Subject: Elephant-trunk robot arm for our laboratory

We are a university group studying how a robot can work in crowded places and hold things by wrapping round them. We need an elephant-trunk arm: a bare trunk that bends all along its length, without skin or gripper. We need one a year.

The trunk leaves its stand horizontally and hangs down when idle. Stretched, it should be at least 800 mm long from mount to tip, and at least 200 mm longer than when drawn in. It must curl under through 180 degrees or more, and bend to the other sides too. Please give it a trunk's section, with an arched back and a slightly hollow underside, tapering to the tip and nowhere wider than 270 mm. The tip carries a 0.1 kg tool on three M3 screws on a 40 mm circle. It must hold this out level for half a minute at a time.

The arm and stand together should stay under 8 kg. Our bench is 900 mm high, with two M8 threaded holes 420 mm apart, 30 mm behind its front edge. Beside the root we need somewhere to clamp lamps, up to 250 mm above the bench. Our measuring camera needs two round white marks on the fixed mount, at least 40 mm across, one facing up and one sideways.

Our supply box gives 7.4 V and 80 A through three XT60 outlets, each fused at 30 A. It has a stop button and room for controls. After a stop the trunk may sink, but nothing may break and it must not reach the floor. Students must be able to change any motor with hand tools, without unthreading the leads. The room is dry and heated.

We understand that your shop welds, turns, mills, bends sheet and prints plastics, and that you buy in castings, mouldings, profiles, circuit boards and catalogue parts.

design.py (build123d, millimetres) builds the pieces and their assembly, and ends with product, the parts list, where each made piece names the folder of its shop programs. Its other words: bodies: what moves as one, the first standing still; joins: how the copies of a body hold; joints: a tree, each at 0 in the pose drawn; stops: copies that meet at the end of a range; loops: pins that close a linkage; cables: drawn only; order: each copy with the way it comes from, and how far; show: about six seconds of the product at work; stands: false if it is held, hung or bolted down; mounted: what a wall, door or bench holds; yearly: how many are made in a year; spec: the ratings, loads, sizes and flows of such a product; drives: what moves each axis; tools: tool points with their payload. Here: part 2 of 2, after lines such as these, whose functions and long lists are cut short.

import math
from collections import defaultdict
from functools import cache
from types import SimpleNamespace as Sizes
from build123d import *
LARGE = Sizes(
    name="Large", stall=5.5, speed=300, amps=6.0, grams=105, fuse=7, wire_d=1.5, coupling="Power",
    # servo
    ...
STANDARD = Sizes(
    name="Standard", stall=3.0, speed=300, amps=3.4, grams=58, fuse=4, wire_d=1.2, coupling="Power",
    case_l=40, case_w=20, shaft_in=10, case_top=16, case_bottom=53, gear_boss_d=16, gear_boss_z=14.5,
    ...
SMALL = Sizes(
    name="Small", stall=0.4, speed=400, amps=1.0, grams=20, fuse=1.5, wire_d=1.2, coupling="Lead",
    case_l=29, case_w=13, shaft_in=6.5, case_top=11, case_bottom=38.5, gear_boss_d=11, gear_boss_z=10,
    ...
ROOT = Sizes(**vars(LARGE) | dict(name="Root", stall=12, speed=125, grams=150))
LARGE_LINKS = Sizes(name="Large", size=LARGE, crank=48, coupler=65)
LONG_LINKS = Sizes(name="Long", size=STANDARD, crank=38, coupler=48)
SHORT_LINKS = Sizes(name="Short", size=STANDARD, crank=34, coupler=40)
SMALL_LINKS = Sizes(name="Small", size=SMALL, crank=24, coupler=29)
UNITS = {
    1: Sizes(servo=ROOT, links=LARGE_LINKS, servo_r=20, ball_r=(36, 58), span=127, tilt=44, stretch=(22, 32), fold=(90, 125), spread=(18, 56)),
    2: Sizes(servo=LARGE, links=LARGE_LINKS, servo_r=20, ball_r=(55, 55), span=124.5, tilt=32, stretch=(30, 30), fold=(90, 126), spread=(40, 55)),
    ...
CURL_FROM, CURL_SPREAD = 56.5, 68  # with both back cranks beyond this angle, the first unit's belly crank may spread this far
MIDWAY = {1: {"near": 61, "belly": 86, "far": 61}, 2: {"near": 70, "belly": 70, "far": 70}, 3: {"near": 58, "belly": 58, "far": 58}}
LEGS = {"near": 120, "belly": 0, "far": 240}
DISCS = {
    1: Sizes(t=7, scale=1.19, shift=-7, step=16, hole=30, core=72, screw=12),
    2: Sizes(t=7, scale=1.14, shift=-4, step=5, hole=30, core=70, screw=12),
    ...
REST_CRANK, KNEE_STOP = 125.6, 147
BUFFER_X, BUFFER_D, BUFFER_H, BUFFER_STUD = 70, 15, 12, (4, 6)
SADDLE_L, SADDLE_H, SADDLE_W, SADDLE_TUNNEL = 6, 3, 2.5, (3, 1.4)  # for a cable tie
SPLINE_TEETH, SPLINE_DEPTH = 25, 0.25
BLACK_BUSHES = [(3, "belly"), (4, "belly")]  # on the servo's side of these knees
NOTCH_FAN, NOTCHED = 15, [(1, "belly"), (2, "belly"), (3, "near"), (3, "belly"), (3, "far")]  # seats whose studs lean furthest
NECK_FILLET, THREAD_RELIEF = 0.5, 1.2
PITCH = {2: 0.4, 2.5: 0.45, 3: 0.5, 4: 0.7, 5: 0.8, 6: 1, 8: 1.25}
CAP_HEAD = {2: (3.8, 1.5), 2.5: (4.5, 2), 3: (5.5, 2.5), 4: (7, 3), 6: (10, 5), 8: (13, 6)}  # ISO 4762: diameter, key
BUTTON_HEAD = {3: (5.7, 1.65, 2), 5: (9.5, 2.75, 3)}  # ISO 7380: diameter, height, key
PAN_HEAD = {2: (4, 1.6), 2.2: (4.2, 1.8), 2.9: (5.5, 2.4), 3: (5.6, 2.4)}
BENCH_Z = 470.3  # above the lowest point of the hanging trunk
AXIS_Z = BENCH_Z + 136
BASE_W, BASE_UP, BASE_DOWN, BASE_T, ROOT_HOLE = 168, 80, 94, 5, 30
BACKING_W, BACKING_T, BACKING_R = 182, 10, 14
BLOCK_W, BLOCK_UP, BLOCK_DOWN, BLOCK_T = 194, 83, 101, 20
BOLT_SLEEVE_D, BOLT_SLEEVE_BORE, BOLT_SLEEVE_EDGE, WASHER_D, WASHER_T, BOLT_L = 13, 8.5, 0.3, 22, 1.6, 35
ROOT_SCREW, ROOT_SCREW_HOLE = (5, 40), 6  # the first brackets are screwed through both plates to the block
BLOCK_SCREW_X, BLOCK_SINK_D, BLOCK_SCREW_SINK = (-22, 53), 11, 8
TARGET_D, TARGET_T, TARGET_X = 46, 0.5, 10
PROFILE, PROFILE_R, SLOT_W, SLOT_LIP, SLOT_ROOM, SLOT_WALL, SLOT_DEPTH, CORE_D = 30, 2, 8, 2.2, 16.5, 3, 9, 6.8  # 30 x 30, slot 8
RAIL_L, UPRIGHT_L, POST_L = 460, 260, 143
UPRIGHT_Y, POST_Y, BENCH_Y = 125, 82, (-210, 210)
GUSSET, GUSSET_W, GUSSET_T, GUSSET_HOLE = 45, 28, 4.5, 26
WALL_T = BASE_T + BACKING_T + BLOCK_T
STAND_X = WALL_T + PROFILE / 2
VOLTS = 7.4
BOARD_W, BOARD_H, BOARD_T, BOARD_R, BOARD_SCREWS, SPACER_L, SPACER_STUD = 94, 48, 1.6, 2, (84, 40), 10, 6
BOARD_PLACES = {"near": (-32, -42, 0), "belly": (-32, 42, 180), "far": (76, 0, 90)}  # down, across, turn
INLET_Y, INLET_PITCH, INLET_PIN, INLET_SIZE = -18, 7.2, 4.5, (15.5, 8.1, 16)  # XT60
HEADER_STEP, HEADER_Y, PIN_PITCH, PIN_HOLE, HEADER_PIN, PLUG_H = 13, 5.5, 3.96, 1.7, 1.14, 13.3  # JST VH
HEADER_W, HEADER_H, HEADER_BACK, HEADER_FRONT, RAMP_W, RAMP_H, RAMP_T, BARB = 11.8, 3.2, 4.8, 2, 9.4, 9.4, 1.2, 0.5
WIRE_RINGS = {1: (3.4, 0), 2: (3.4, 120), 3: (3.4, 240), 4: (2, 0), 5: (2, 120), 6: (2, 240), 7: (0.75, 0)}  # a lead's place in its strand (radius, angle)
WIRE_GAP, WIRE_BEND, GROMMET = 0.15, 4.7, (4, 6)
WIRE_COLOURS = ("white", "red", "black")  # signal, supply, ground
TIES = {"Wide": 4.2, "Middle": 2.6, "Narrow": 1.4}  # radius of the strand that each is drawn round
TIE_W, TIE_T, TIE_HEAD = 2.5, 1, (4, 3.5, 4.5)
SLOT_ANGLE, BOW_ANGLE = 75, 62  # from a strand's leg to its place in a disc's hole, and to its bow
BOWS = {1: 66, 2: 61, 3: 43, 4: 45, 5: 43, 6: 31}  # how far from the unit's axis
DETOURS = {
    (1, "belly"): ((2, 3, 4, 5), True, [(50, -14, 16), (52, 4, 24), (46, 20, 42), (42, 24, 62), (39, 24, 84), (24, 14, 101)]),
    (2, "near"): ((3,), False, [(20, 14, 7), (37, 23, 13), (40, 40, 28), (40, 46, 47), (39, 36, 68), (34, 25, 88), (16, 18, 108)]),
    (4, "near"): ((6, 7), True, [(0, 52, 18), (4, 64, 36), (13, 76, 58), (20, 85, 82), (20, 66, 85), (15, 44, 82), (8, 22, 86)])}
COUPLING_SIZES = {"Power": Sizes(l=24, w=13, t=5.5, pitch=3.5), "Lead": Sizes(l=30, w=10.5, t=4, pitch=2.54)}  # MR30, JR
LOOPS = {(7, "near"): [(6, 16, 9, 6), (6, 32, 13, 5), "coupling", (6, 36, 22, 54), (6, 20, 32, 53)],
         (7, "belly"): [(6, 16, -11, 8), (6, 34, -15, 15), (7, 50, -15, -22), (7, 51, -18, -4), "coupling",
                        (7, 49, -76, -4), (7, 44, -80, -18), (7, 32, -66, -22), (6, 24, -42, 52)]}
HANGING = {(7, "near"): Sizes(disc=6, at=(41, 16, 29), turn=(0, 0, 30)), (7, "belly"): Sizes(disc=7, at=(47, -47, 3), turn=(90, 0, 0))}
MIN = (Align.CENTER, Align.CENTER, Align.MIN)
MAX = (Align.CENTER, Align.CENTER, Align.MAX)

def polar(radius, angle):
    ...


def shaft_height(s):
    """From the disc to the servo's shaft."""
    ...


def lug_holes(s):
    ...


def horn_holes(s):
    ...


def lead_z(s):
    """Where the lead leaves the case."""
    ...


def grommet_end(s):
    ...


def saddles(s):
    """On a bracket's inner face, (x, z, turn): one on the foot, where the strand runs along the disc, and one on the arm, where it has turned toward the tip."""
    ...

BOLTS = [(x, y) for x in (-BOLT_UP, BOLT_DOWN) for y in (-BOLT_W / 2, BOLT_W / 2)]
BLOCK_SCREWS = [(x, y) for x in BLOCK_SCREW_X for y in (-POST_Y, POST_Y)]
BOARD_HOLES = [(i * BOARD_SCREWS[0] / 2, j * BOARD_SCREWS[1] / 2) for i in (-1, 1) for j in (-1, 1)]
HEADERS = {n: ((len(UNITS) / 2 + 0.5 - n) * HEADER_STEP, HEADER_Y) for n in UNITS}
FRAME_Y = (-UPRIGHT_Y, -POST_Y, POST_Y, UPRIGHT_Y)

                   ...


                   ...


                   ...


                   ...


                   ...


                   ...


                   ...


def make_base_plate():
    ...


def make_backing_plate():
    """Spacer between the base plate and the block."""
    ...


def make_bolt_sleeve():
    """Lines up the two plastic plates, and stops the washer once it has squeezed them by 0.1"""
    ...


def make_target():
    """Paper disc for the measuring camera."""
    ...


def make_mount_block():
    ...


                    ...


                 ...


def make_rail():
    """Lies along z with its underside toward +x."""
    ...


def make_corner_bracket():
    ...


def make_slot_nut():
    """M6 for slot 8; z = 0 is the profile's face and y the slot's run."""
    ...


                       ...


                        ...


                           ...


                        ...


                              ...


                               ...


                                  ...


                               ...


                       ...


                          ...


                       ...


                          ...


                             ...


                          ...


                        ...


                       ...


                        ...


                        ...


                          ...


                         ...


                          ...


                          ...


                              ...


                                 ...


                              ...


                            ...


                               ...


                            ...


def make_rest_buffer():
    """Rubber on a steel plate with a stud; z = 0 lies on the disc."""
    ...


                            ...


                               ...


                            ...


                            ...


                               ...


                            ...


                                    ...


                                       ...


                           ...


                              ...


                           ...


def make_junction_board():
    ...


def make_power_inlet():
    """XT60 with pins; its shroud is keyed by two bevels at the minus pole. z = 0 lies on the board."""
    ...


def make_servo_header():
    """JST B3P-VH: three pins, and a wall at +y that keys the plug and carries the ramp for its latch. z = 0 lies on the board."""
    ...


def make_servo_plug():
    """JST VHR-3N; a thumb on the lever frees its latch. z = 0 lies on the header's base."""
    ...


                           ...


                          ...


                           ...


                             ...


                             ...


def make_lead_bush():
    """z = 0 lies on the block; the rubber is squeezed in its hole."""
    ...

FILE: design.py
def make_board_spacer():
    with BuildPart() as part:
        with BuildSketch():
            RegularPolygon(5.5 / 2, 6, major_radius=False)
            Circle(3 / 2, mode=Mode.SUBTRACT)
        extrude(amount=SPACER_L)
        Cylinder(3 / 2, 3, align=MIN)
        Cylinder(3 / 2, SPACER_STUD, align=MAX)
    return part.part


# ---------------------------------------------------------------- standard parts

def cap_screw(d, length):
    head, key = CAP_HEAD[d]
    with BuildPart() as part:
        Cylinder(head / 2, d, align=MIN)
        chamfer(part.edges().group_by(Axis.Z)[-1], d / 10)
        Cylinder(d / 2, length, align=MAX)
        with BuildSketch(Plane.XY.offset(d)):
            RegularPolygon(key / 2, 6, major_radius=False)
        extrude(amount=-0.55 * d, mode=Mode.SUBTRACT)
    return part.part


def domed_screw(d, length, head, height, key=None, point=0.0):
    """Button, pan or truss head, with a hexagon socket or a cross recess."""
    with BuildPart() as part:
        with BuildSketch(Plane.XZ):
            with BuildLine():
                rim, crown = (head / 2, 0.2 * height), (0.22 * head, height)
                tip = [(0.3, -length), (d / 2, point - length)] if point else [(d / 2, -length)]
                Polyline(crown, (0, height), (0, -length), *tip, (d / 2, 0), (head / 2, 0), rim)
                RadiusArc(rim, crown, -0.6 * head)
            make_face()
        revolve(axis=Axis.Z)
        with BuildSketch(Plane.XY.offset(height)):
            if key:
                RegularPolygon(key / 2, 6, major_radius=False)
            else:
                Rectangle(0.4 * head, 0.1 * head)
                Rectangle(0.1 * head, 0.4 * head)
        extrude(amount=-0.6 * height, mode=Mode.SUBTRACT)
    return part.part


def button_screw(d, length): return domed_screw(d, length, *BUTTON_HEAD[d])
def pan_screw(d, length): return domed_screw(d, length, *PAN_HEAD[d])
def tapping_screw(d, length): return domed_screw(d, length, *PAN_HEAD[d], point=0.8 * d)
def make_mount_bolt(): return domed_screw(8, BOLT_L, 17.8, 4.5)


def ring(outside, bore, height, align):
    with BuildPart() as part:
        Cylinder(outside / 2, height, align=align)
        Hole(bore / 2)
    return part.part


def make_mount_washer(): return ring(WASHER_D, 8.5, WASHER_T, MIN)
def insert(s): return ring(s.insert[0], s.foot_screw, s.insert[1], MAX)  # at the size of its hole, without the knurl


def dowel(d, length):
    with BuildPart() as part:
        Cylinder(d / 2, length, align=MIN)
        chamfer(part.edges().filter_by(GeomType.CIRCLE), d / 10)
    return part.part


# ---------------------------------------------------------------- where everything sits

places, bodies, joins = defaultdict(list), defaultdict(list), []
joints, loops, drives = [], [], []
FLIP = Rot(180, 0, 0)


def copy(piece, place, body):
    places[piece].append(place)
    name = f"{piece}-{len(places[piece])}"
    bodies[body].append(name)
    return name


def point(frame, x=0, y=0, z=0):
    return [round(v, 4) for v in (frame * Pos(x, y, z)).position]


def heading(frame, x=0, y=0, z=0):
    return [round(v, 6) for v in ((frame * Pos(x, y, z)).position - frame.position).normalized()]


def put(names, way, travel):
    return {"put": names if isinstance(names, list) else [names], "from": way, "travel": travel}


def fold(links, ball):
    """The crank's angle and the coupler's, with the knee outward, for a ball at that place in the drive's frame."""
    reach = math.hypot(ball.X, ball.Y)
    angle = math.degrees(math.atan2(ball.Y, ball.X) + math.acos((links.crank ** 2 + reach ** 2 - links.coupler ** 2) / (2 * links.crank * reach)))
    knee = polar(links.crank, angle)
    return angle, math.degrees(math.atan2(ball.Y - knee.Y, ball.X - knee.X))


def carrier(n):
    return f"disc {n}" if n else "frame"


# tip_face[n] is the face that carries unit n + 1. As a unit tilts, its balls stay in their legs' planes, so their centre draws back.
tip_face, root_face = {0: Location(Plane((0, 0, AXIS_Z), x_dir=(0, 0, -1), z_dir=(-1, 0, 0)))}, {}
root_face[0] = tip_face[0] * Pos(0, 0, -BASE_T)
for n, unit in UNITS.items():
    drawn_back = unit.ball_r[0] / 2 * (1 - math.cos(math.radians(unit.tilt)))
    root_face[n] = tip_face[n - 1] * Pos(-drawn_back, 0, unit.span) * Rot(0, unit.tilt, 0) * Pos(DISCS[n].step, 0, unit.links.size.ball_z)
    tip_face[n] = root_face[n] * Pos(0, 0, DISCS[n].t)


def stand():
    """Rail, posts, uprights, block and wall plates: the steps that build them."""
    up, down, front = [0, 0, 1], [0, 0, -1], [-1, 0, 0]
    block, bench = root_face[0] * Pos(0, 0, -BACKING_T - BLOCK_T), Pos(STAND_X, 0, BENCH_Z)
    steps = [{"put": [copy("Rail", bench * Plane((0, 0, PROFILE / 2), x_dir=down, z_dir=(0, 1, 0)).location, "frame")]}]
    for y in FRAME_Y:
        steps += [put(copy("Post" if abs(y) == POST_Y else "Upright", bench * Pos(0, y, PROFILE), "frame"), up, 10),
                  put(copy("Frame screw", bench * Pos(0, y, SLOT_DEPTH) * FLIP, "frame"), down, 55)]
    for side in (-1, 1):
        corner = bench * Pos(0, side * (UPRIGHT_Y + PROFILE / 2), PROFILE) * Rot(0, 0, 90 * side)
        low, high = corner * Pos(GUSSET_HOLE, 0, 0), corner * Pos(0, 0, GUSSET_HOLE) * Rot(0, 90, 0)
        steps += [put(copy("Slot nut", low * Rot(0, 0, 90), "frame"), [0, side, 0], RAIL_L / 4),
                  put(copy("Slot nut", high * Rot(0, 0, 90), "frame"), up, UPRIGHT_L),
                  put(copy("Corner bracket", corner, "frame"), [0, side, 1], 20)]
        steps += [put(copy("Corner screw", at * Pos(0, 0, GUSSET_T), "frame"), heading(at, z=1), 14) for at in (low, high)]
    steps += [put(copy("Slot nut", block * Pos(x, y) * Rot(0, 0, 90), "frame"), up, POST_L) for x, y in BLOCK_SCREWS[::-1]]
    backing = root_face[0] * Pos(0, 0, -BACKING_T)
    return steps + [
        put(copy("Mount block", block, "frame"), front, 20),
        put([copy("Block screw", block * Pos(x, y, BLOCK_T - BLOCK_SCREW_SINK), "frame") for x, y in BLOCK_SCREWS], front, 30),
        put(copy("Backing plate", backing, "frame"), front, 20),
        put([copy("Bolt sleeve", backing * Pos(x, y), "frame") for x, y in BOLTS], front, 20),
        put(copy("Base plate", root_face[0], "frame"), front, 20),
        put([copy("Mount washer", tip_face[0] * Pos(x, y), "frame") for x, y in BOLTS], front, 20),
        put([copy("Mount bolt", tip_face[0] * Pos(x, y, WASHER_T), "frame") for x, y in BOLTS], front, BOLT_L + 10)]


def junction(side):
    """A board behind the block, with a plug for each lead of that side: the steps that fit them."""
    board, back = boards[side], [1, 0, 0]
    card, inlet = copy("Junction board", board, "frame"), copy("Power inlet", board * Pos(0, INLET_Y, BOARD_T), "frame")
    joins.append([inlet, card, "solder"])
    headers = [copy("Servo header", board * Pos(x, y, BOARD_T), "frame") for x, y in HEADERS.values()]
    plugs = [copy("Servo plug", board * Pos(x, y, BOARD_T + HEADER_H), "frame") for x, y in HEADERS.values()]
    for header, plug in zip(headers, plugs):
        joins.extend([[header, card, "solder"], [plug, header, "snap"]])
    return [put([copy("Board spacer", board * Pos(x, y, -SPACER_L), "frame") for x, y in BOARD_HOLES], back, 40),
            {"group": f"board {side}", "steps": [{"put": [card]}, put([inlet, *headers], back, 6)]}, put(f"@board {side}", back, 30),
            put([copy("Board screw", board * Pos(x, y, BOARD_T), "frame") for x, y in BOARD_HOLES], back, 30), put(plugs, back, 20)]


def tie_for(n):
    """The tie round a strand whose shortest lead is unit n's."""
    return min((size for size in TIES if TIES[size] > WIRE_RINGS[n][0]), key=TIES.get)


def in_tie(drive, s, saddle, size):
    """A strand's place on a saddle: z along it, x toward the bracket."""
    x, z, turn = saddles(s)[saddle]
    return drive * Pos(x, -s.bracket_w / 2 - SADDLE_H - TIES[size], z) * Rot(0, turn, 90)


def bracket_screw(n):
    """Through disc n, into the next unit's brackets."""
    return f"{'Long bracket' if DISCS[n].screw > 10 else 'Bracket'} screw M{UNITS[n + 1].links.size.foot_screw}"


def leg(n, side):
    """One leg of unit n: its copies, its joints and the steps that build and fit it."""
    unit = UNITS[n]
    links, s = unit.links, unit.links.size
    name, base, plate = f"{n} {side}", carrier(n - 1), carrier(n)
    arm, rod = f"crank {name}", f"coupler {name}"
    drive = tip_face[n - 1] * Rot(0, 0, LEGS[side]) * Plane((unit.servo_r, 0, shaft_height(s)), x_dir=(0, 0, 1), z_dir=(0, 1, 0)).location
    seat_at = root_face[n] * Pos(-DISCS[n].step, 0) * Rot(0, 0, LEGS[side]) * Pos(unit.ball_r[side == "belly"], 0) * FLIP
    ball = seat_at * Pos(0, 0, s.ball_z)
    angle, lean = fold(links, (drive.inverse() * ball).position)
    turned = drive * Rot(0, 0, angle)
    knee = turned * Pos(links.crank, 0)
    rod_at = knee * Rot(0, 0, lean - angle)
    stud_at = rod_at * Pos(links.coupler, 0) * Rot(0, -90, 0)
    axis, facing, rootward = heading(drive, z=1), heading(drive, z=-1), heading(drive, x=-1)
    soles = [drive * Pos(-shaft_height(s), 0, z) * Rot(0, -90, 0) for z in s.feet]

    holder, case = copy(f"{s.name} bracket", drive, base), copy(f"{unit.servo.name} servo", drive, base)
    inserts = [copy(f"Insert M{s.foot_screw}", at, base) for at in soles]
    foot_screw, grip = (bracket_screw(n - 1), DISCS[n - 1].t) if n > 1 else ("Root screw", WALL_T)
    feet = [copy(foot_screw, at * Pos(0, 0, grip), base) for at in soles]
    lugs = [copy(f"{s.name} lug screw", drive * Pos(x, y, s.lug_z - s.lug_t) * FLIP, base) for x, y in lug_holes(s)]
    output, wheel = copy(f"{unit.servo.name} servo output", turned, arm), copy(f"{s.name} horn", turned, arm)
    centre = copy(f"Horn screw M{s.centre_screw[0]}, nylon patch", turned * Pos(0, 0, s.hub_w / 2 - s.pilot_h) * FLIP, arm)
    fork = copy(f"{links.name} crank", turned, arm)
    screws = [copy(f"{s.name} crank screw, nylon patch", turned * Pos(at.X, at.Y, s.crank_screw[0] - s.hub_w / 2) * FLIP, arm) for at in horn_holes(s)]
    bushes = [copy(f"{s.name} knee bush", knee * Pos(0, 0, -s.fork_w / 2), arm),
              copy(f"{'Black' if (n, side) in BLACK_BUSHES else s.name} knee bush", knee * Pos(0, 0, s.fork_w / 2) * FLIP, arm)]
    link, sleeve = copy(f"{links.name} coupler", rod_at, rod), copy(f"{s.name} knee sleeve", rod_at, rod)
    pin = copy(f"{s.name} knee pin", rod_at * Pos(0, 0, -s.pin[1] / 2), rod)  # free to turn in sleeve and bushes, but listed with the coupler
    stud = copy(f"{s.name} ball stud", stud_at, rod)
    seat = copy(f"{s.name} notched ball seat" if (n, side) in NOTCHED else f"{s.name} ball seat", seat_at, plate)
    cup = copy(f"{s.name} ball cup", seat_at, plate)
    holds = [copy(f"{s.name} seat screw", seat_at * Pos(0, k * s.seat_pitch / 2, -DISCS[n].t) * FLIP, plate) for k in (-1, 1)]
    c, hangs = COUPLING_SIZES[s.coupling], HANGING.get((n, side))
    if hangs:
        coupled = tip_face[hangs.disc] * Rot(0, 0, LEGS["near"]) * Pos(*hangs.at) * Rot(*hangs.turn)
    else:
        coupled = drive * Pos((s.foot - shaft_height(s) + grommet_end(s)) / 2 + 3, -s.case_w / 2 - c.t / 2 - 1, lead_z(s)) * Rot(0, 90, 0)
    plug = copy(f"{s.coupling} coupling", coupled, carrier(hangs.disc) if hangs else base)
    sizes = {saddle: tie_for(m) for saddle, m in (("foot", n), ("arm", n + 1)) if m in UNITS and not hangs}
    tied = {saddle: in_tie(drive, s, saddle, size) for saddle, size in sizes.items()}
    ties = [copy(f"{size} cable tie", tied[saddle], base) for saddle, size in sizes.items()]
    joins.extend([tie, holder, "tie"] for tie in ties)
    joins.extend([part, holder, "press"] for part in inserts)  # they are pushed in hot, and the plastic sets round their knurls
    joins.extend([*([bush, fork, "press"] for bush in bushes), [sleeve, link, "press"]])

    joints.append({"name": f"servo {name}", "type": "hinge", "on": base, "moves": arm, "at": point(drive), "axis": axis,
                   "range": [round(end - angle, 1) for end in (unit.stretch[side == "belly"], unit.fold[side == "belly"])]})
    # Knee and balls have no range of their own here, as they follow the cranks. A knee folds as far as its stop;
    # a stud leans some 45 degrees inward and 60 outward, or 85 to 95 in a notched seat
    joints.append({"name": f"knee {name}", "type": "hinge", "on": arm, "moves": rod, "at": point(knee), "axis": axis})
    if side == "near":
        joints.append({"name": f"ball {name}", "type": "ball", "on": rod, "moves": plate, "at": point(ball), "axis": heading(stud_at, z=-1)})
    else:
        loops.append({"type": "ball", "between": [rod, plate], "at": point(ball), "axis": heading(stud_at, z=-1)})
    drives.append({"joint": f"servo {name}", "by": [case, output], "rated": unit.servo.stall / 2, "peak": unit.servo.stall, "speed": unit.servo.speed, "brake": False})

    along, upright = Vector(heading(stud_at, z=1)), Vector(heading(seat_at, z=1))
    swing = {"at": point(ball), "axis": list(along.cross(upright).normalized()), "angle": along.get_angle(upright)}
    under = heading(seat_at, z=-1)
    return Sizes(
        drive=drive, angle=angle, coupled=coupled, tied=tied,
        on_base=[{"group": f"drive {name}", "steps": [
            {"put": [holder]}, put(inserts, rootward, 10), put([case, output], heading(drive, y=-1), s.case_w + 2), put(lugs, facing, 16),
            put(wheel, facing, 8), put(centre, facing, 10), put(fork, facing, 8), put(screws, facing, 24), put(bushes[0], facing, 8)]},
            put(f"@drive {name}", heading(drive, x=1), 120), put(feet, rootward, 12 if n > 1 else 60)],
        # The stud is stood upright and driven into its coupler by a key through the seat's open bore; only then does the cup close that.
        on_disc=[{"group": f"link {name}", "steps": [
            {"put": [seat]}, {**put(stud, under, 40), "turn": swing}, put(link, list(along), s.thread_l + 2), put(cup, under, 8),
            put(sleeve, facing, s.fork_gap + 2)]},
            put(f"@link {name}", list(upright), 8), put(holds, under, 18)],
        at_knee=[put(pin, axis, s.fork_w + 2), put(bushes[1], axis, 8)],
        wiring=[put(plug, [0, -1, 0] if hangs else axis, 60 if hangs else 25), *({"put": [tie], "in_place": "tied"} for tie in ties)])


wall_back = tip_face[0] * Pos(0, 0, -WALL_T)
boards = {side: wall_back * Pos(down, across, -SPACER_L) * Rot(0, 0, turn) * Rot(0, 180, 0) for side, (down, across, turn) in BOARD_PLACES.items()}
order = stand()
legs = {(n, side): leg(n, side) for n in UNITS for side in LEGS}
for n, angles in MIDWAY.items():
    for side in LEGS:
        driven = next(joint for joint in joints if joint["name"] == f"servo {n} {side}")
        driven["after"] = {f"servo {n} {other}": round(angle - legs[n, other].angle, 1) for other, angle in angles.items() if other != side}
steps_of = lambda n, kind: [step for side in LEGS if (n, side) in legs for step in getattr(legs[n, side], kind)]

# The strands are drawn on through each tier as it goes on, and a servo is centred before its horn is fitted; neither is a step here
order += steps_of(1, "on_base")
for n in UNITS:
    buffer = [put(copy("Rest buffer", root_face[n] * Pos(BUFFER_X, 0) * FLIP, carrier(n)), heading(root_face[n], z=-1), 10)] if n == 1 else []
    order += [{"group": f"tier {n}", "steps": [{"put": [copy(f"Disc {n}", root_face[n], carrier(n))]}, *buffer, *steps_of(n, "on_disc"), *steps_of(n + 1, "on_base")]},
              put(f"@tier {n}", heading(tip_face[n - 1], z=1), 100), *steps_of(n, "at_knee"), *steps_of(n, "wiring")]
targets = [copy("Target", Pos(TARGET_X, -BLOCK_W / 2, AXIS_Z) * Rot(90, 0, 0), "frame"), copy("Target", Pos(TARGET_X, 0, AXIS_Z + BLOCK_UP), "frame")]
bush = copy("Lead bush", wall_back, "frame")
joins += [[bush, "Mount block-1", "press"], *([target, "Mount block-1", "glue"] for target in targets)]
order += [put(bush, [1, 0, 0], 20), *(step for side in LEGS for step in junction(side)), put(targets[0], [0, -1, 0], 60), put(targets[1], [0, 0, 1], 80)]


# ---------------------------------------------------------------- leads

# The control box (left out) holds a 7.4 V 80 A supply, the stop button with its 100 A change-over contactor, and a 24-channel pulse controller.
# The contactor cuts the supply and lays 0.1 ohm across the rails, so that the motors brake and the trunk sinks onto its rest.
# The controller starts the units one after another, from the angles of that rest.
# Rails: NEAR, BELLY and FAR, one to a junction board; each is 7.4 V and 24.2 A with its seven servos stalled (72.6 A in all).
# A rail leaves the box behind a 30 A fuse, in 12 AWG, and plugs into J1 (XT60, 30 A); its seven pulses and three grounds come by ribbon to J2.
# Each servo holds its own driver, potentiometer and stall cut-out. Its three-wire lead runs from its own fuse and header (F1 to F7, J3 to J9; JST VH, 10 A) to its coupling:
#   units 1 and 2: 6 A at stall, fuse 7 A, 20 AWG, MR30 (15 A); the first unit's draw under 1 A each to hold the trunk as it stands, and its belly servo 2.4 A to hold it level
#   units 3 to 5: 3.4 A at stall, fuse 4 A, 22 AWG, MR30
#   units 6 and 7: 1 A at stall, fuse 1.5 A, 22 AWG, JR (3 A)

def along(frame, place, way):
    """A strand's place in a leg's frame: z along it, x as near outward as can be."""
    way = Vector(way).normalized()
    return frame * Plane(place, x_dir=Vector(1, 0, 0) - way * way.X, z_dir=way).location


def in_hole(m, side):
    return polar((DISCS[m].hole if m else ROOT_HOLE) / 4 - 1, SLOT_ANGLE)


@cache
def to_foot(m, side):
    """The strand's places (body, place) in unit m, from the hole to the foot's tie."""
    base, start = tip_face[m - 1] * Rot(0, 0, LEGS[side]), in_hole(m - 1, side)
    foot = (base.inverse() * legs[m, side].tied["foot"]).position
    out = (Vector(foot.X, foot.Y) - start).normalized()
    return [(carrier(m - 1), along(base, *place)) for place in ((start + (out + Vector(0, 0, 1)) * foot.Z, out), (foot, (0, 1, 0)))]


@cache
def to_disc(m, side):
    """And on: to the arm's tie, and over the bow to the next disc."""
    base, plate = tip_face[m - 1] * Rot(0, 0, LEGS[side]), root_face[m] * Rot(0, 0, LEGS[side])
    foot, arm = ((base.inverse() * legs[m, side].tied[saddle]).position for saddle in ("foot", "arm"))
    up, inward, bow = Vector(0, 0, 1), polar(-1, BOW_ANGLE), polar(BOWS[m], BOW_ANGLE)
    low, high = bow + up * arm.Z, (base.inverse() * plate * Pos(bow)).position
    on_base = [(Vector(arm.X, arm.Y, foot.Z + arm.Y - foot.Y), up), (arm, up), ((low + high) / 2, high - low)]
    return [*((carrier(m - 1), along(base, *place)) for place in on_base), (carrier(m), along(plate, in_hole(m, side) - (inward + up) * 0.4 * DISCS[m].hole, inward))]


def route(n, side, wire):
    """Stations (body, place, direction or None) of one wire, in two runs: from its plug to its coupling, and from there to its servo."""
    s, own = UNITS[n].links.size, legs[n, side]
    c, spread = COUPLING_SIZES[s.coupling], (wire - 1) * (s.wire_d + WIRE_GAP)
    ring, turn = WIRE_RINGS[n]
    slot = polar(ring, turn + wire * 120 / sum(other == ring for other, _ in WIRE_RINGS.values()))
    within = lambda body, at: (body, point(at, slot.X, slot.Y), heading(at, z=1))
    hole = lambda m, h: within(carrier(m), tip_face[m] * Rot(0, 0, LEGS[side]) * Pos(in_hole(m, side) + (0, 0, h)))
    beside = lambda m, r, t, h, fan: (carrier(m), point(tip_face[m] * Rot(0, 0, LEGS["near"]), r + fan.X, t + fan.Y, h + fan.Z), None)
    on_drive = lambda x, y, z, /, **way: (carrier(n - 1), point(own.drive, x, y, z), heading(own.drive, **way))

    plug = boards[side] * Pos(*HEADERS[n], BOARD_T + HEADER_H + PLUG_H) * Pos((wire - 1) * PIN_PITCH, 0)
    bush = hole(0, -WALL_T - 20)
    crest = (plug.position + Vector(bush[1])) / 2 + Vector(16 + spread, 0, 0)
    stations = [("frame", point(plug), [1, 0, 0]), ("frame", [round(v, 4) for v in crest], None), bush, hole(0, 0)]
    for m in range(1, n):
        leads, from_foot, places = DETOURS.get((m, side), ((), True, []))
        if n in leads:
            fan = Vector(0.5, 0.8, 0.4) * (3 * leads.index(n) + wire - (3 * len(leads) - 1) / 2) * (s.wire_d + WIRE_GAP)
            stations += [*(within(*at) for at in to_foot(m, side) if from_foot), *(beside(m - 1, *place, fan) for place in places)]
        else:
            stations += [within(*at) for at in to_foot(m, side) + to_disc(m, side)]
        stations += [hole(m, -DISCS[m].t), hole(m, 0)]

    holder = carrier(HANGING[n, side].disc if (n, side) in HANGING else n - 1)
    coupled = [(holder, point(own.coupled, x=(1 - wire) * c.pitch, z=k * c.l / 2), heading(own.coupled, z=1)) for k in (-1, -0.2, 0.2, 1)]
    end, z = grommet_end(s), lead_z(s) + spread
    if (n, side) in LOOPS:
        cut = LOOPS[n, side].index("coupling")
        before, after = ([beside(*spot, Vector(0.5, 1, 0.5) * spread) for spot in spots] for spots in (LOOPS[n, side][:cut], LOOPS[n, side][cut + 1:]))
        after.append(on_drive(end + WIRE_BEND, 0, z, x=-1))
    else:
        top = (own.drive.inverse() * own.coupled * Pos(0, 0, c.l / 2)).position
        crest = max(end, top.X) + WIRE_BEND
        before = [within(*at) for at in to_foot(n, side)]
        after = [on_drive(crest - WIRE_BEND, top.Y, z, x=1)] * (top.X < end - WIRE_BEND)
        after += [on_drive(crest, y, z, y=1) for y in (top.Y + WIRE_BEND, -WIRE_BEND) if y < -WIRE_BEND - 1 or y == -WIRE_BEND]
    return [stations + before + coupled[:2], coupled[2:] + after + [on_drive(end, 0, z, x=-1)]]


def smooth(stations):
    """Gives each station without a direction that of the line between its neighbours."""
    at = [Vector(station[1]) for station in stations]
    return [[body, place, way or [round(v, 4) for v in (at[k + 1] - at[k - 1]).normalized()]] for k, (body, place, way) in enumerate(stations)]


cables = [{"d": UNITS[n].links.size.wire_d, "finish": f"{colour} plastic", "through": smooth(run)}
          for n, side in legs for wire, colour in enumerate(WIRE_COLOURS) for run in route(n, side, wire)]

if __name__ == "__main__":
    def copies(name, piece):
        return [place * piece for place in places[name]]

    assembly = Compound(children=[
        places["Rail"][0] * make_rail(),  # Rail-1
        *copies("Upright", make_upright()),  # Upright
        *copies("Frame screw", cap_screw(8, 40)),  # Frame screw
        *copies("Post", make_post()),  # Post
        *copies("Slot nut", make_slot_nut()),  # Slot nut
        *copies("Corner bracket", make_corner_bracket()),  # Corner bracket
        *copies("Corner screw", cap_screw(6, 12)),  # Corner screw
        places["Mount block"][0] * make_mount_block(),  # Mount block-1
        *copies("Block screw", cap_screw(6, 20)),  # Block screw
        places["Backing plate"][0] * make_backing_plate(),  # Backing plate-1
        *copies("Bolt sleeve", make_bolt_sleeve()),  # Bolt sleeve
        places["Base plate"][0] * make_base_plate(),  # Base plate-1
        *copies("Mount washer", make_mount_washer()),  # Mount washer
        *copies("Mount bolt", make_mount_bolt()),  # Mount bolt
        *copies("Large bracket", make_large_bracket()),  # Large bracket
        *copies("Root servo", make_root_servo()),  # Root servo
        *copies("Root servo output", make_root_servo_output()),  # Root servo output
        *copies("Large servo", make_large_servo()),  # Large servo
        *copies("Insert M5", insert(STANDARD)),  # Insert M5
        *copies("Root screw", button_screw(*ROOT_SCREW)),  # Root screw
        *copies("Large lug screw", tapping_screw(*LARGE.lug_screw)),  # Large lug screw
        *copies("Large servo output", make_large_servo_output()),  # Large servo output
        *copies("Large horn", make_large_horn()),  # Large horn
        *copies("Horn screw M3, nylon patch", pan_screw(*STANDARD.centre_screw)),  # Horn screw M3, nylon patch
        *copies("Large crank", make_large_crank()),  # Large crank
        *copies("Large crank screw, nylon patch", cap_screw(*LARGE.crank_screw)),  # Large crank screw, nylon patch
        *copies("Large knee bush", make_large_knee_bush()),  # Large knee bush
        *copies("Large coupler", make_large_coupler()),  # Large coupler
        *copies("Large knee sleeve", make_large_knee_sleeve()),  # Large knee sleeve
        *copies("Large knee pin", dowel(*LARGE.pin)),  # Large knee pin
        *copies("Large ball stud", make_large_ball_stud()),  # Large ball stud
        *copies("Large ball seat", make_large_ball_seat()),  # Large ball seat
        *copies("Large ball cup", make_large_ball_cup()),  # Large ball cup
        *copies("Large seat screw", cap_screw(*LARGE.seat_screw)),  # Large seat screw
        *copies("Large notched ball seat", make_large_notched_ball_seat()),  # Large notched ball seat
        *copies("Long bracket screw M5", button_screw(LARGE.foot_screw, DISCS[1].screw)),  # Long bracket screw M5
        *copies("Bracket screw M5", button_screw(STANDARD.foot_screw, DISCS[3].screw)),  # Bracket screw M5
        *copies("Standard bracket", make_standard_bracket()),  # Standard bracket
        *copies("Standard servo", make_standard_servo()),  # Standard servo
        *copies("Standard lug screw", tapping_screw(*STANDARD.lug_screw)),  # Standard lug screw
        *copies("Standard servo output", make_standard_servo_output()),  # Standard servo output
        *copies("Standard horn", make_standard_horn()),  # Standard horn
        *copies("Long crank", make_long_crank()),  # Long crank
        *copies("Standard crank screw, nylon patch", cap_screw(*STANDARD.crank_screw)),  # Standard crank screw, nylon patch
        *copies("Standard knee bush", make_standard_knee_bush()),  # Standard knee bush
        *copies("Long coupler", make_long_coupler()),  # Long coupler
        *copies("Standard knee sleeve", make_standard_knee_sleeve()),  # Standard knee sleeve
        *copies("Standard knee pin", dowel(*STANDARD.pin)),  # Standard knee pin
        *copies("Standard ball stud", make_standard_ball_stud()),  # Standard ball stud
        *copies("Standard notched ball seat", make_standard_notched_ball_seat()),  # Standard notched ball seat
        *copies("Standard ball cup", make_standard_ball_cup()),  # Standard ball cup
        *copies("Standard seat screw", cap_screw(*STANDARD.seat_screw)),  # Standard seat screw
        *copies("Black knee bush", make_standard_knee_bush()),  # Black knee bush
        *copies("Standard ball seat", make_standard_ball_seat()),  # Standard ball seat
        *copies("Short crank", make_short_crank()),  # Short crank
        *copies("Short coupler", make_short_coupler()),  # Short coupler
        *copies("Small bracket", make_small_bracket()),  # Small bracket
        *copies("Small servo", make_small_servo()),  # Small servo
        *copies("Insert M3", insert(SMALL)),  # Insert M3
        *copies("Bracket screw M3", button_screw(SMALL.foot_screw, DISCS[5].screw)),  # Bracket screw M3
        *copies("Small lug screw", tapping_screw(*SMALL.lug_screw)),  # Small lug screw
        *copies("Small servo output", make_small_servo_output()),  # Small servo output
        *copies("Small horn", make_small_horn()),  # Small horn
        *copies("Horn screw M2, nylon patch", pan_screw(*SMALL.centre_screw)),  # Horn screw M2, nylon patch
        *copies("Small crank", make_small_crank()),  # Small crank
        *copies("Small crank screw, nylon patch", cap_screw(*SMALL.crank_screw)),  # Small crank screw, nylon patch
        *copies("Small knee bush", make_small_knee_bush()),  # Small knee bush
        *copies("Small coupler", make_small_coupler()),  # Small coupler
        *copies("Small knee sleeve", make_small_knee_sleeve()),  # Small knee sleeve
        *copies("Small knee pin", dowel(*SMALL.pin)),  # Small knee pin
        *copies("Small ball stud", make_small_ball_stud()),  # Small ball stud
        *copies("Small ball seat", make_small_ball_seat()),  # Small ball seat
        *copies("Small ball cup", make_small_ball_cup()),  # Small ball cup
        *copies("Small seat screw", cap_screw(*SMALL.seat_screw)),  # Small seat screw
        places["Disc 1"][0] * make_disc_1(),  # Disc 1-1
        places["Disc 2"][0] * make_disc_2(),  # Disc 2-1
        places["Disc 3"][0] * make_disc_3(),  # Disc 3-1
        places["Disc 4"][0] * make_disc_4(),  # Disc 4-1
        places["Disc 5"][0] * make_disc_5(),  # Disc 5-1
        places["Disc 6"][0] * make_disc_6(),  # Disc 6-1
        places["Disc 7"][0] * make_disc_7(),  # Disc 7-1
        *copies("Target", make_target()),  # Target
        places["Rest buffer"][0] * make_rest_buffer(),  # Rest buffer-1
        *copies("Junction board", make_junction_board()),  # Junction board
        *copies("Power inlet", make_power_inlet()),  # Power inlet
        *copies("Servo header", make_servo_header()),  # Servo header
        *copies("Servo plug", make_servo_plug()),  # Servo plug
        places["Lead bush"][0] * make_lead_bush(),  # Lead bush-1
        *copies("Board spacer", make_board_spacer()),  # Board spacer
        *copies("Board screw", pan_screw(3, 8)),  # Board screw
        *copies("Power coupling", make_power_coupling()),  # Power coupling
        *copies("Lead coupling", make_lead_coupling()),  # Lead coupling
        *copies("Wide cable tie", make_wide_cable_tie()),  # Wide cable tie
        *copies("Middle cable tie", make_middle_cable_tie()),  # Middle cable tie
        *copies("Narrow cable tie", make_narrow_cable_tie()),  # Narrow cable tie
    ])

IVORY = "#e9e6d2 plastic"


def made(name, material, finish, **more):
    return {name: {"folder": name.lower().replace(" ", "_"), "material": material, "finish": finish, **more}}


def thread(male, d, start, end):
    return {"male": male, "d": d, "pitch": PITCH[d], "from": list(start), "to": list(end)}


def metric(standard, size):
    return f"{standard} M{size[0]}x{size[1]}"


pieces = {
    **made("Rail", "aluminium 6063-T6", "aluminium"),
    **made("Upright", "aluminium 6063-T6", "aluminium"),
    **made("Post", "aluminium 6063-T6", "aluminium"),
    **made("Mount block", "aluminium 6061-T6", "aluminium"),
    **made("Backing plate", "ABS", IVORY),
    **made("Base plate", "ABS", IVORY),
    **made("Bolt sleeve", "aluminium 6061-T6", "aluminium"),
    **made("Target", "card", "white"),
    **made("Junction board", "FR4", "green"),
    "Corner bracket": {"bought": "die-cast corner bracket 45 x 45 for profile 30", "material": "aluminium A380", "finish": "aluminium", "grams": 35},
    "Slot nut": {"bought": "slot nut M6 for slot 8", "material": "mild steel S235", "finish": "zinc steel", "grams": 8, "threads": [thread(False, 6, (0, 0, -0.7), (0, 0, -7))]},
    "Frame screw": {"bought": "ISO4762 M8x40"},
    "Corner screw": {"bought": "ISO4762 M6x12"},
    "Block screw": {"bought": "ISO4762 M6x20"},
    "Mount bolt": {"bought": f"truss head screw JIS B1111 M8x{BOLT_L}", "material": "mild steel S235", "finish": "zinc steel", "grams": 18,
                   "threads": [thread(True, 8, (0, 0, 0), (0, 0, -BOLT_L))]},
    "Root screw": {"bought": metric("ISO7380", ROOT_SCREW)},
    "Insert M5": {"bought": "heat-set insert M5 x {1}, knurl 7.1, for a hole of {0}".format(*STANDARD.insert), "material": "brass C360", "finish": "brass",
                  "threads": [thread(False, 5, (0, 0, 0), (0, 0, -STANDARD.insert[1]))]},
    "Insert M3": {"bought": metric("INSERT", (SMALL.foot_screw, SMALL.insert[1]))},
    "Rest buffer": {"bought": f"rubber-metal buffer, type D, {BUFFER_D} x {BUFFER_H}, {metric('stud', BUFFER_STUD)}", "material": "rubber NR", "finish": "black rubber", "grams": 4,
                    "threads": [thread(True, BUFFER_STUD[0], (0, 0, 0), (0, 0, -BUFFER_STUD[1]))]},
    "Lead bush": {"bought": f"push-in rubber cable bush for a {ROOT_HOLE} mm hole", "material": "rubber EPDM", "finish": "black rubber", "grams": 5},
    "Mount washer": {"bought": "large washer 8.5 x 22 x 1.6", "material": "mild steel S235", "finish": "zinc steel", "grams": 4},
    "Board spacer": {"bought": "hexagon spacer M3 x 10, male and female", "material": "brass C360", "finish": "brass", "grams": 2,
                     "threads": [thread(True, 3, (0, 0, 0), (0, 0, -SPACER_STUD)), thread(False, 3, (0, 0, SPACER_L), (0, 0, 3))]},

    "Board screw": {"bought": "ISO7045 M3x8"},
    "Power inlet": {"bought": f"DC power inlet plug XT60, {VOLTS} V 30 A", "material": "PA6", "finish": "yellow plastic", "grams": 4},
    "Servo header": {"bought": f"locking header JST B3P-VH, 3 poles, {PIN_PITCH} mm, 10 A", "material": "PA6", "finish": "white plastic", "grams": 0.9},
    "Servo plug": {"bought": f"latching plug JST VHR-3N, 3 poles, {PIN_PITCH} mm, 10 A", "material": "PA6", "finish": "white plastic", "grams": 1.2},
    "Power coupling": {"bought": "plug and socket MR30, 3 poles, 15 A", "material": "PA6", "finish": "black plastic", "grams": 2.5},
    "Lead coupling": {"bought": "servo extension plug and socket JR, 3 poles, 3 A, 6 A peak", "material": "PA6", "finish": "black plastic", "grams": 1}}
for size in TIES:
    pieces[f"{size} cable tie"] = {"bought": f"cable tie 100 x {TIE_W}", "material": "PA6", "finish": "black plastic"}
for n in DISCS:
    pieces |= made(f"Disc {n}", "ABS", IVORY)
    if n + 1 in UNITS:
        d = UNITS[n + 1].links.size.foot_screw
        pieces[bracket_screw(n)] = {"bought": metric("ISO7380", (d, DISCS[n].screw)), "finish": "zinc steel" if d == SMALL.foot_screw else "blackened steel"}
pieces["Disc 1"]["threads"] = [thread(False, BUFFER_STUD[0], (BUFFER_X, 0, 0), (BUFFER_X, 0, DISCS[1].t))]
for s in (ROOT, LARGE, STANDARD, SMALL):
    gears = "steel gears 720:1, aluminium case" if s is ROOT else "metal gears"
    unit_name = f"{s.name.lower()} hobby servo {VOLTS} V {s.amps} A, {s.stall} N m, {gears}, ball bearings, potentiometer, stall cut-out"
    pieces |= {
        f"{s.name} servo": {"bought": unit_name, "material": "aluminium 6061-T6" if s is ROOT else "PBT-GF30",
                            "finish": "black paint" if s is ROOT else "black plastic", "grams": round(0.95 * s.grams)},
        f"{s.name} servo output": {"bought": unit_name, "material": "steel C45", "finish": "steel", "grams": round(0.05 * s.grams),
                                   "threads": [thread(False, s.centre_screw[0], (0, 0, s.spline_z), (0, 0, s.spline_z + s.centre_screw[1]))]}}
for s in (LARGE, STANDARD, SMALL):
    screw, face = s.centre_screw, s.hub_w / 2
    pieces |= {
        f"{s.name} horn": {"bought": f"round servo horn {s.horn_d} mm, {SPLINE_TEETH} teeth", "material": "aluminium 6061-T6", "finish": "aluminium",
                           "threads": [thread(False, s.crank_screw[0], (at.X, at.Y, face), (at.X, at.Y, face + s.horn_t)) for at in horn_holes(s)]},
        f"Horn screw M{screw[0]}, nylon patch": {"bought": metric("ISO7045", screw)},
        f"{s.name} crank screw, nylon patch": {"bought": metric("ISO4762", s.crank_screw)},
        f"{s.name} lug screw": {"bought": "TAPPING {}x{}".format(*s.lug_screw), "finish": "blackened steel"},
        f"{s.name} seat screw": {"bought": metric("ISO4762", s.seat_screw), "finish": "blackened steel"},
        f"{s.name} knee pin": {"bought": "ISO2338 {}x{}".format(*s.pin)},
        **made(f"{s.name} bracket", "ABS", IVORY),
        **made(f"{s.name} knee sleeve", "brass C360", "brass"),
        **made(f"{s.name} knee bush", "acetal (POM)", IVORY),
        **made(f"{s.name} ball stud", "alloy steel 42CrMo4", "nickel", threads=[thread(True, s.thread_d, (0, 0, s.stud_l + s.thread_l), (0, 0, s.stud_l + THREAD_RELIEF))]),
        **made(f"{s.name} ball seat", "acetal (POM)", IVORY),
        **made(f"{s.name} ball cup", "acetal (POM)", IVORY)}
for s in (LARGE, STANDARD):
    pieces |= made(f"{s.name} notched ball seat", "acetal (POM)", IVORY)
pieces["Black knee bush"] = {**pieces["Standard knee bush"], "finish": "black plastic"}
for links in (LARGE_LINKS, LONG_LINKS, SHORT_LINKS, SMALL_LINKS):
    tip = links.coupler - links.size.stud_l
    pieces |= made(f"{links.name} crank", "ABS", IVORY)
    pieces |= made(f"{links.name} coupler", "acetal (POM)", IVORY, threads=[thread(False, links.size.thread_d, (tip, 0, 0), (tip - links.size.thread_l - 1, 0, 0))])


def allowed(n, angles):
    """The controller's test of a set point, by which a unit keeps off its dead points."""
    unit, least = UNITS[n], min(angles)
    spread = (unit.spread[0], CURL_SPREAD) if n == 1 and least >= CURL_FROM else unit.spread
    return all(unit.stretch[side == "belly"] <= angle <= min(unit.fold[side == "belly"], least + spread[side == "belly"]) for side, angle in zip(LEGS, angles))


def pose(cranks, seconds):
    assert all(allowed(n, angles or [legs[n, side].angle for side in LEGS]) for n, angles in zip(UNITS, cranks))
    return {"move": {f"servo {n} {side}": round(angles[k] - legs[n, side].angle, 1) if angles else 0
                     for n, angles in zip(UNITS, cranks) for k, side in enumerate(LEGS)}, "seconds": seconds}


DRAWN_UP = [(58, 121, 58), (66, 112, 66), (56, 60, 56), (78, 84, 78), (84, 84, 84), (82, 84, 82), (84, 84, 84)]
show = [
    pose(DRAWN_UP, 0.7),
    pose([(64, 100, 64), (66, 92, 66), (54, 54, 54), (78, 60, 78), (84, 56, 84), (82, 50, 82), (84, 52, 84)], 1.4),
    pose([(70, 108, 58), (72, 98, 58), (58, 52, 38), (82, 70, 52), (84, 74, 55), (82, 70, 52), (84, 72, 54)], 1.0),
    pose([(58, 108, 70), (58, 98, 72), (38, 52, 58), (52, 70, 82), (55, 74, 84), (52, 70, 82), (54, 72, 84)], 1.4),
    pose([(58, 118, 58), (64, 106, 64), (42, 64, 42), (58, 94, 58), (62, 98, 62), (60, 96, 60), (62, 96, 62)], 1.2),
    pose(DRAWN_UP, 0.8),
    pose([None] * len(UNITS), 0.7)]

product = {
    "name": "Elephant trunk manipulator, a robot arm of seven 3-RRS parallel units",
    "yearly": 1,
    "pieces": pieces,
    "bodies": dict(bodies),
    "joins": joins,
    "joints": joints,
    "stops": [{"joint": "servo 1 belly", "at": round(REST_CRANK - legs[1, "belly"].angle, 1), "between": ["Large coupler-2", "Large crank-2"]}],
    "loops": loops,
    "drives": drives,
    "tools": [{"on": "Disc 7-1", "at": point(tip_face[7], x=DISCS[7].hole / 2 + 2), "payload_kg": 0.1}],
    "cables": cables,
    "order": order,
    "show": show,
    "stands": False,
    "mounted": ["Rail-1"],  # bolted to a bench, whose two bolts are left out
    "spec": {"grams": 6150, "volts": VOLTS},
}
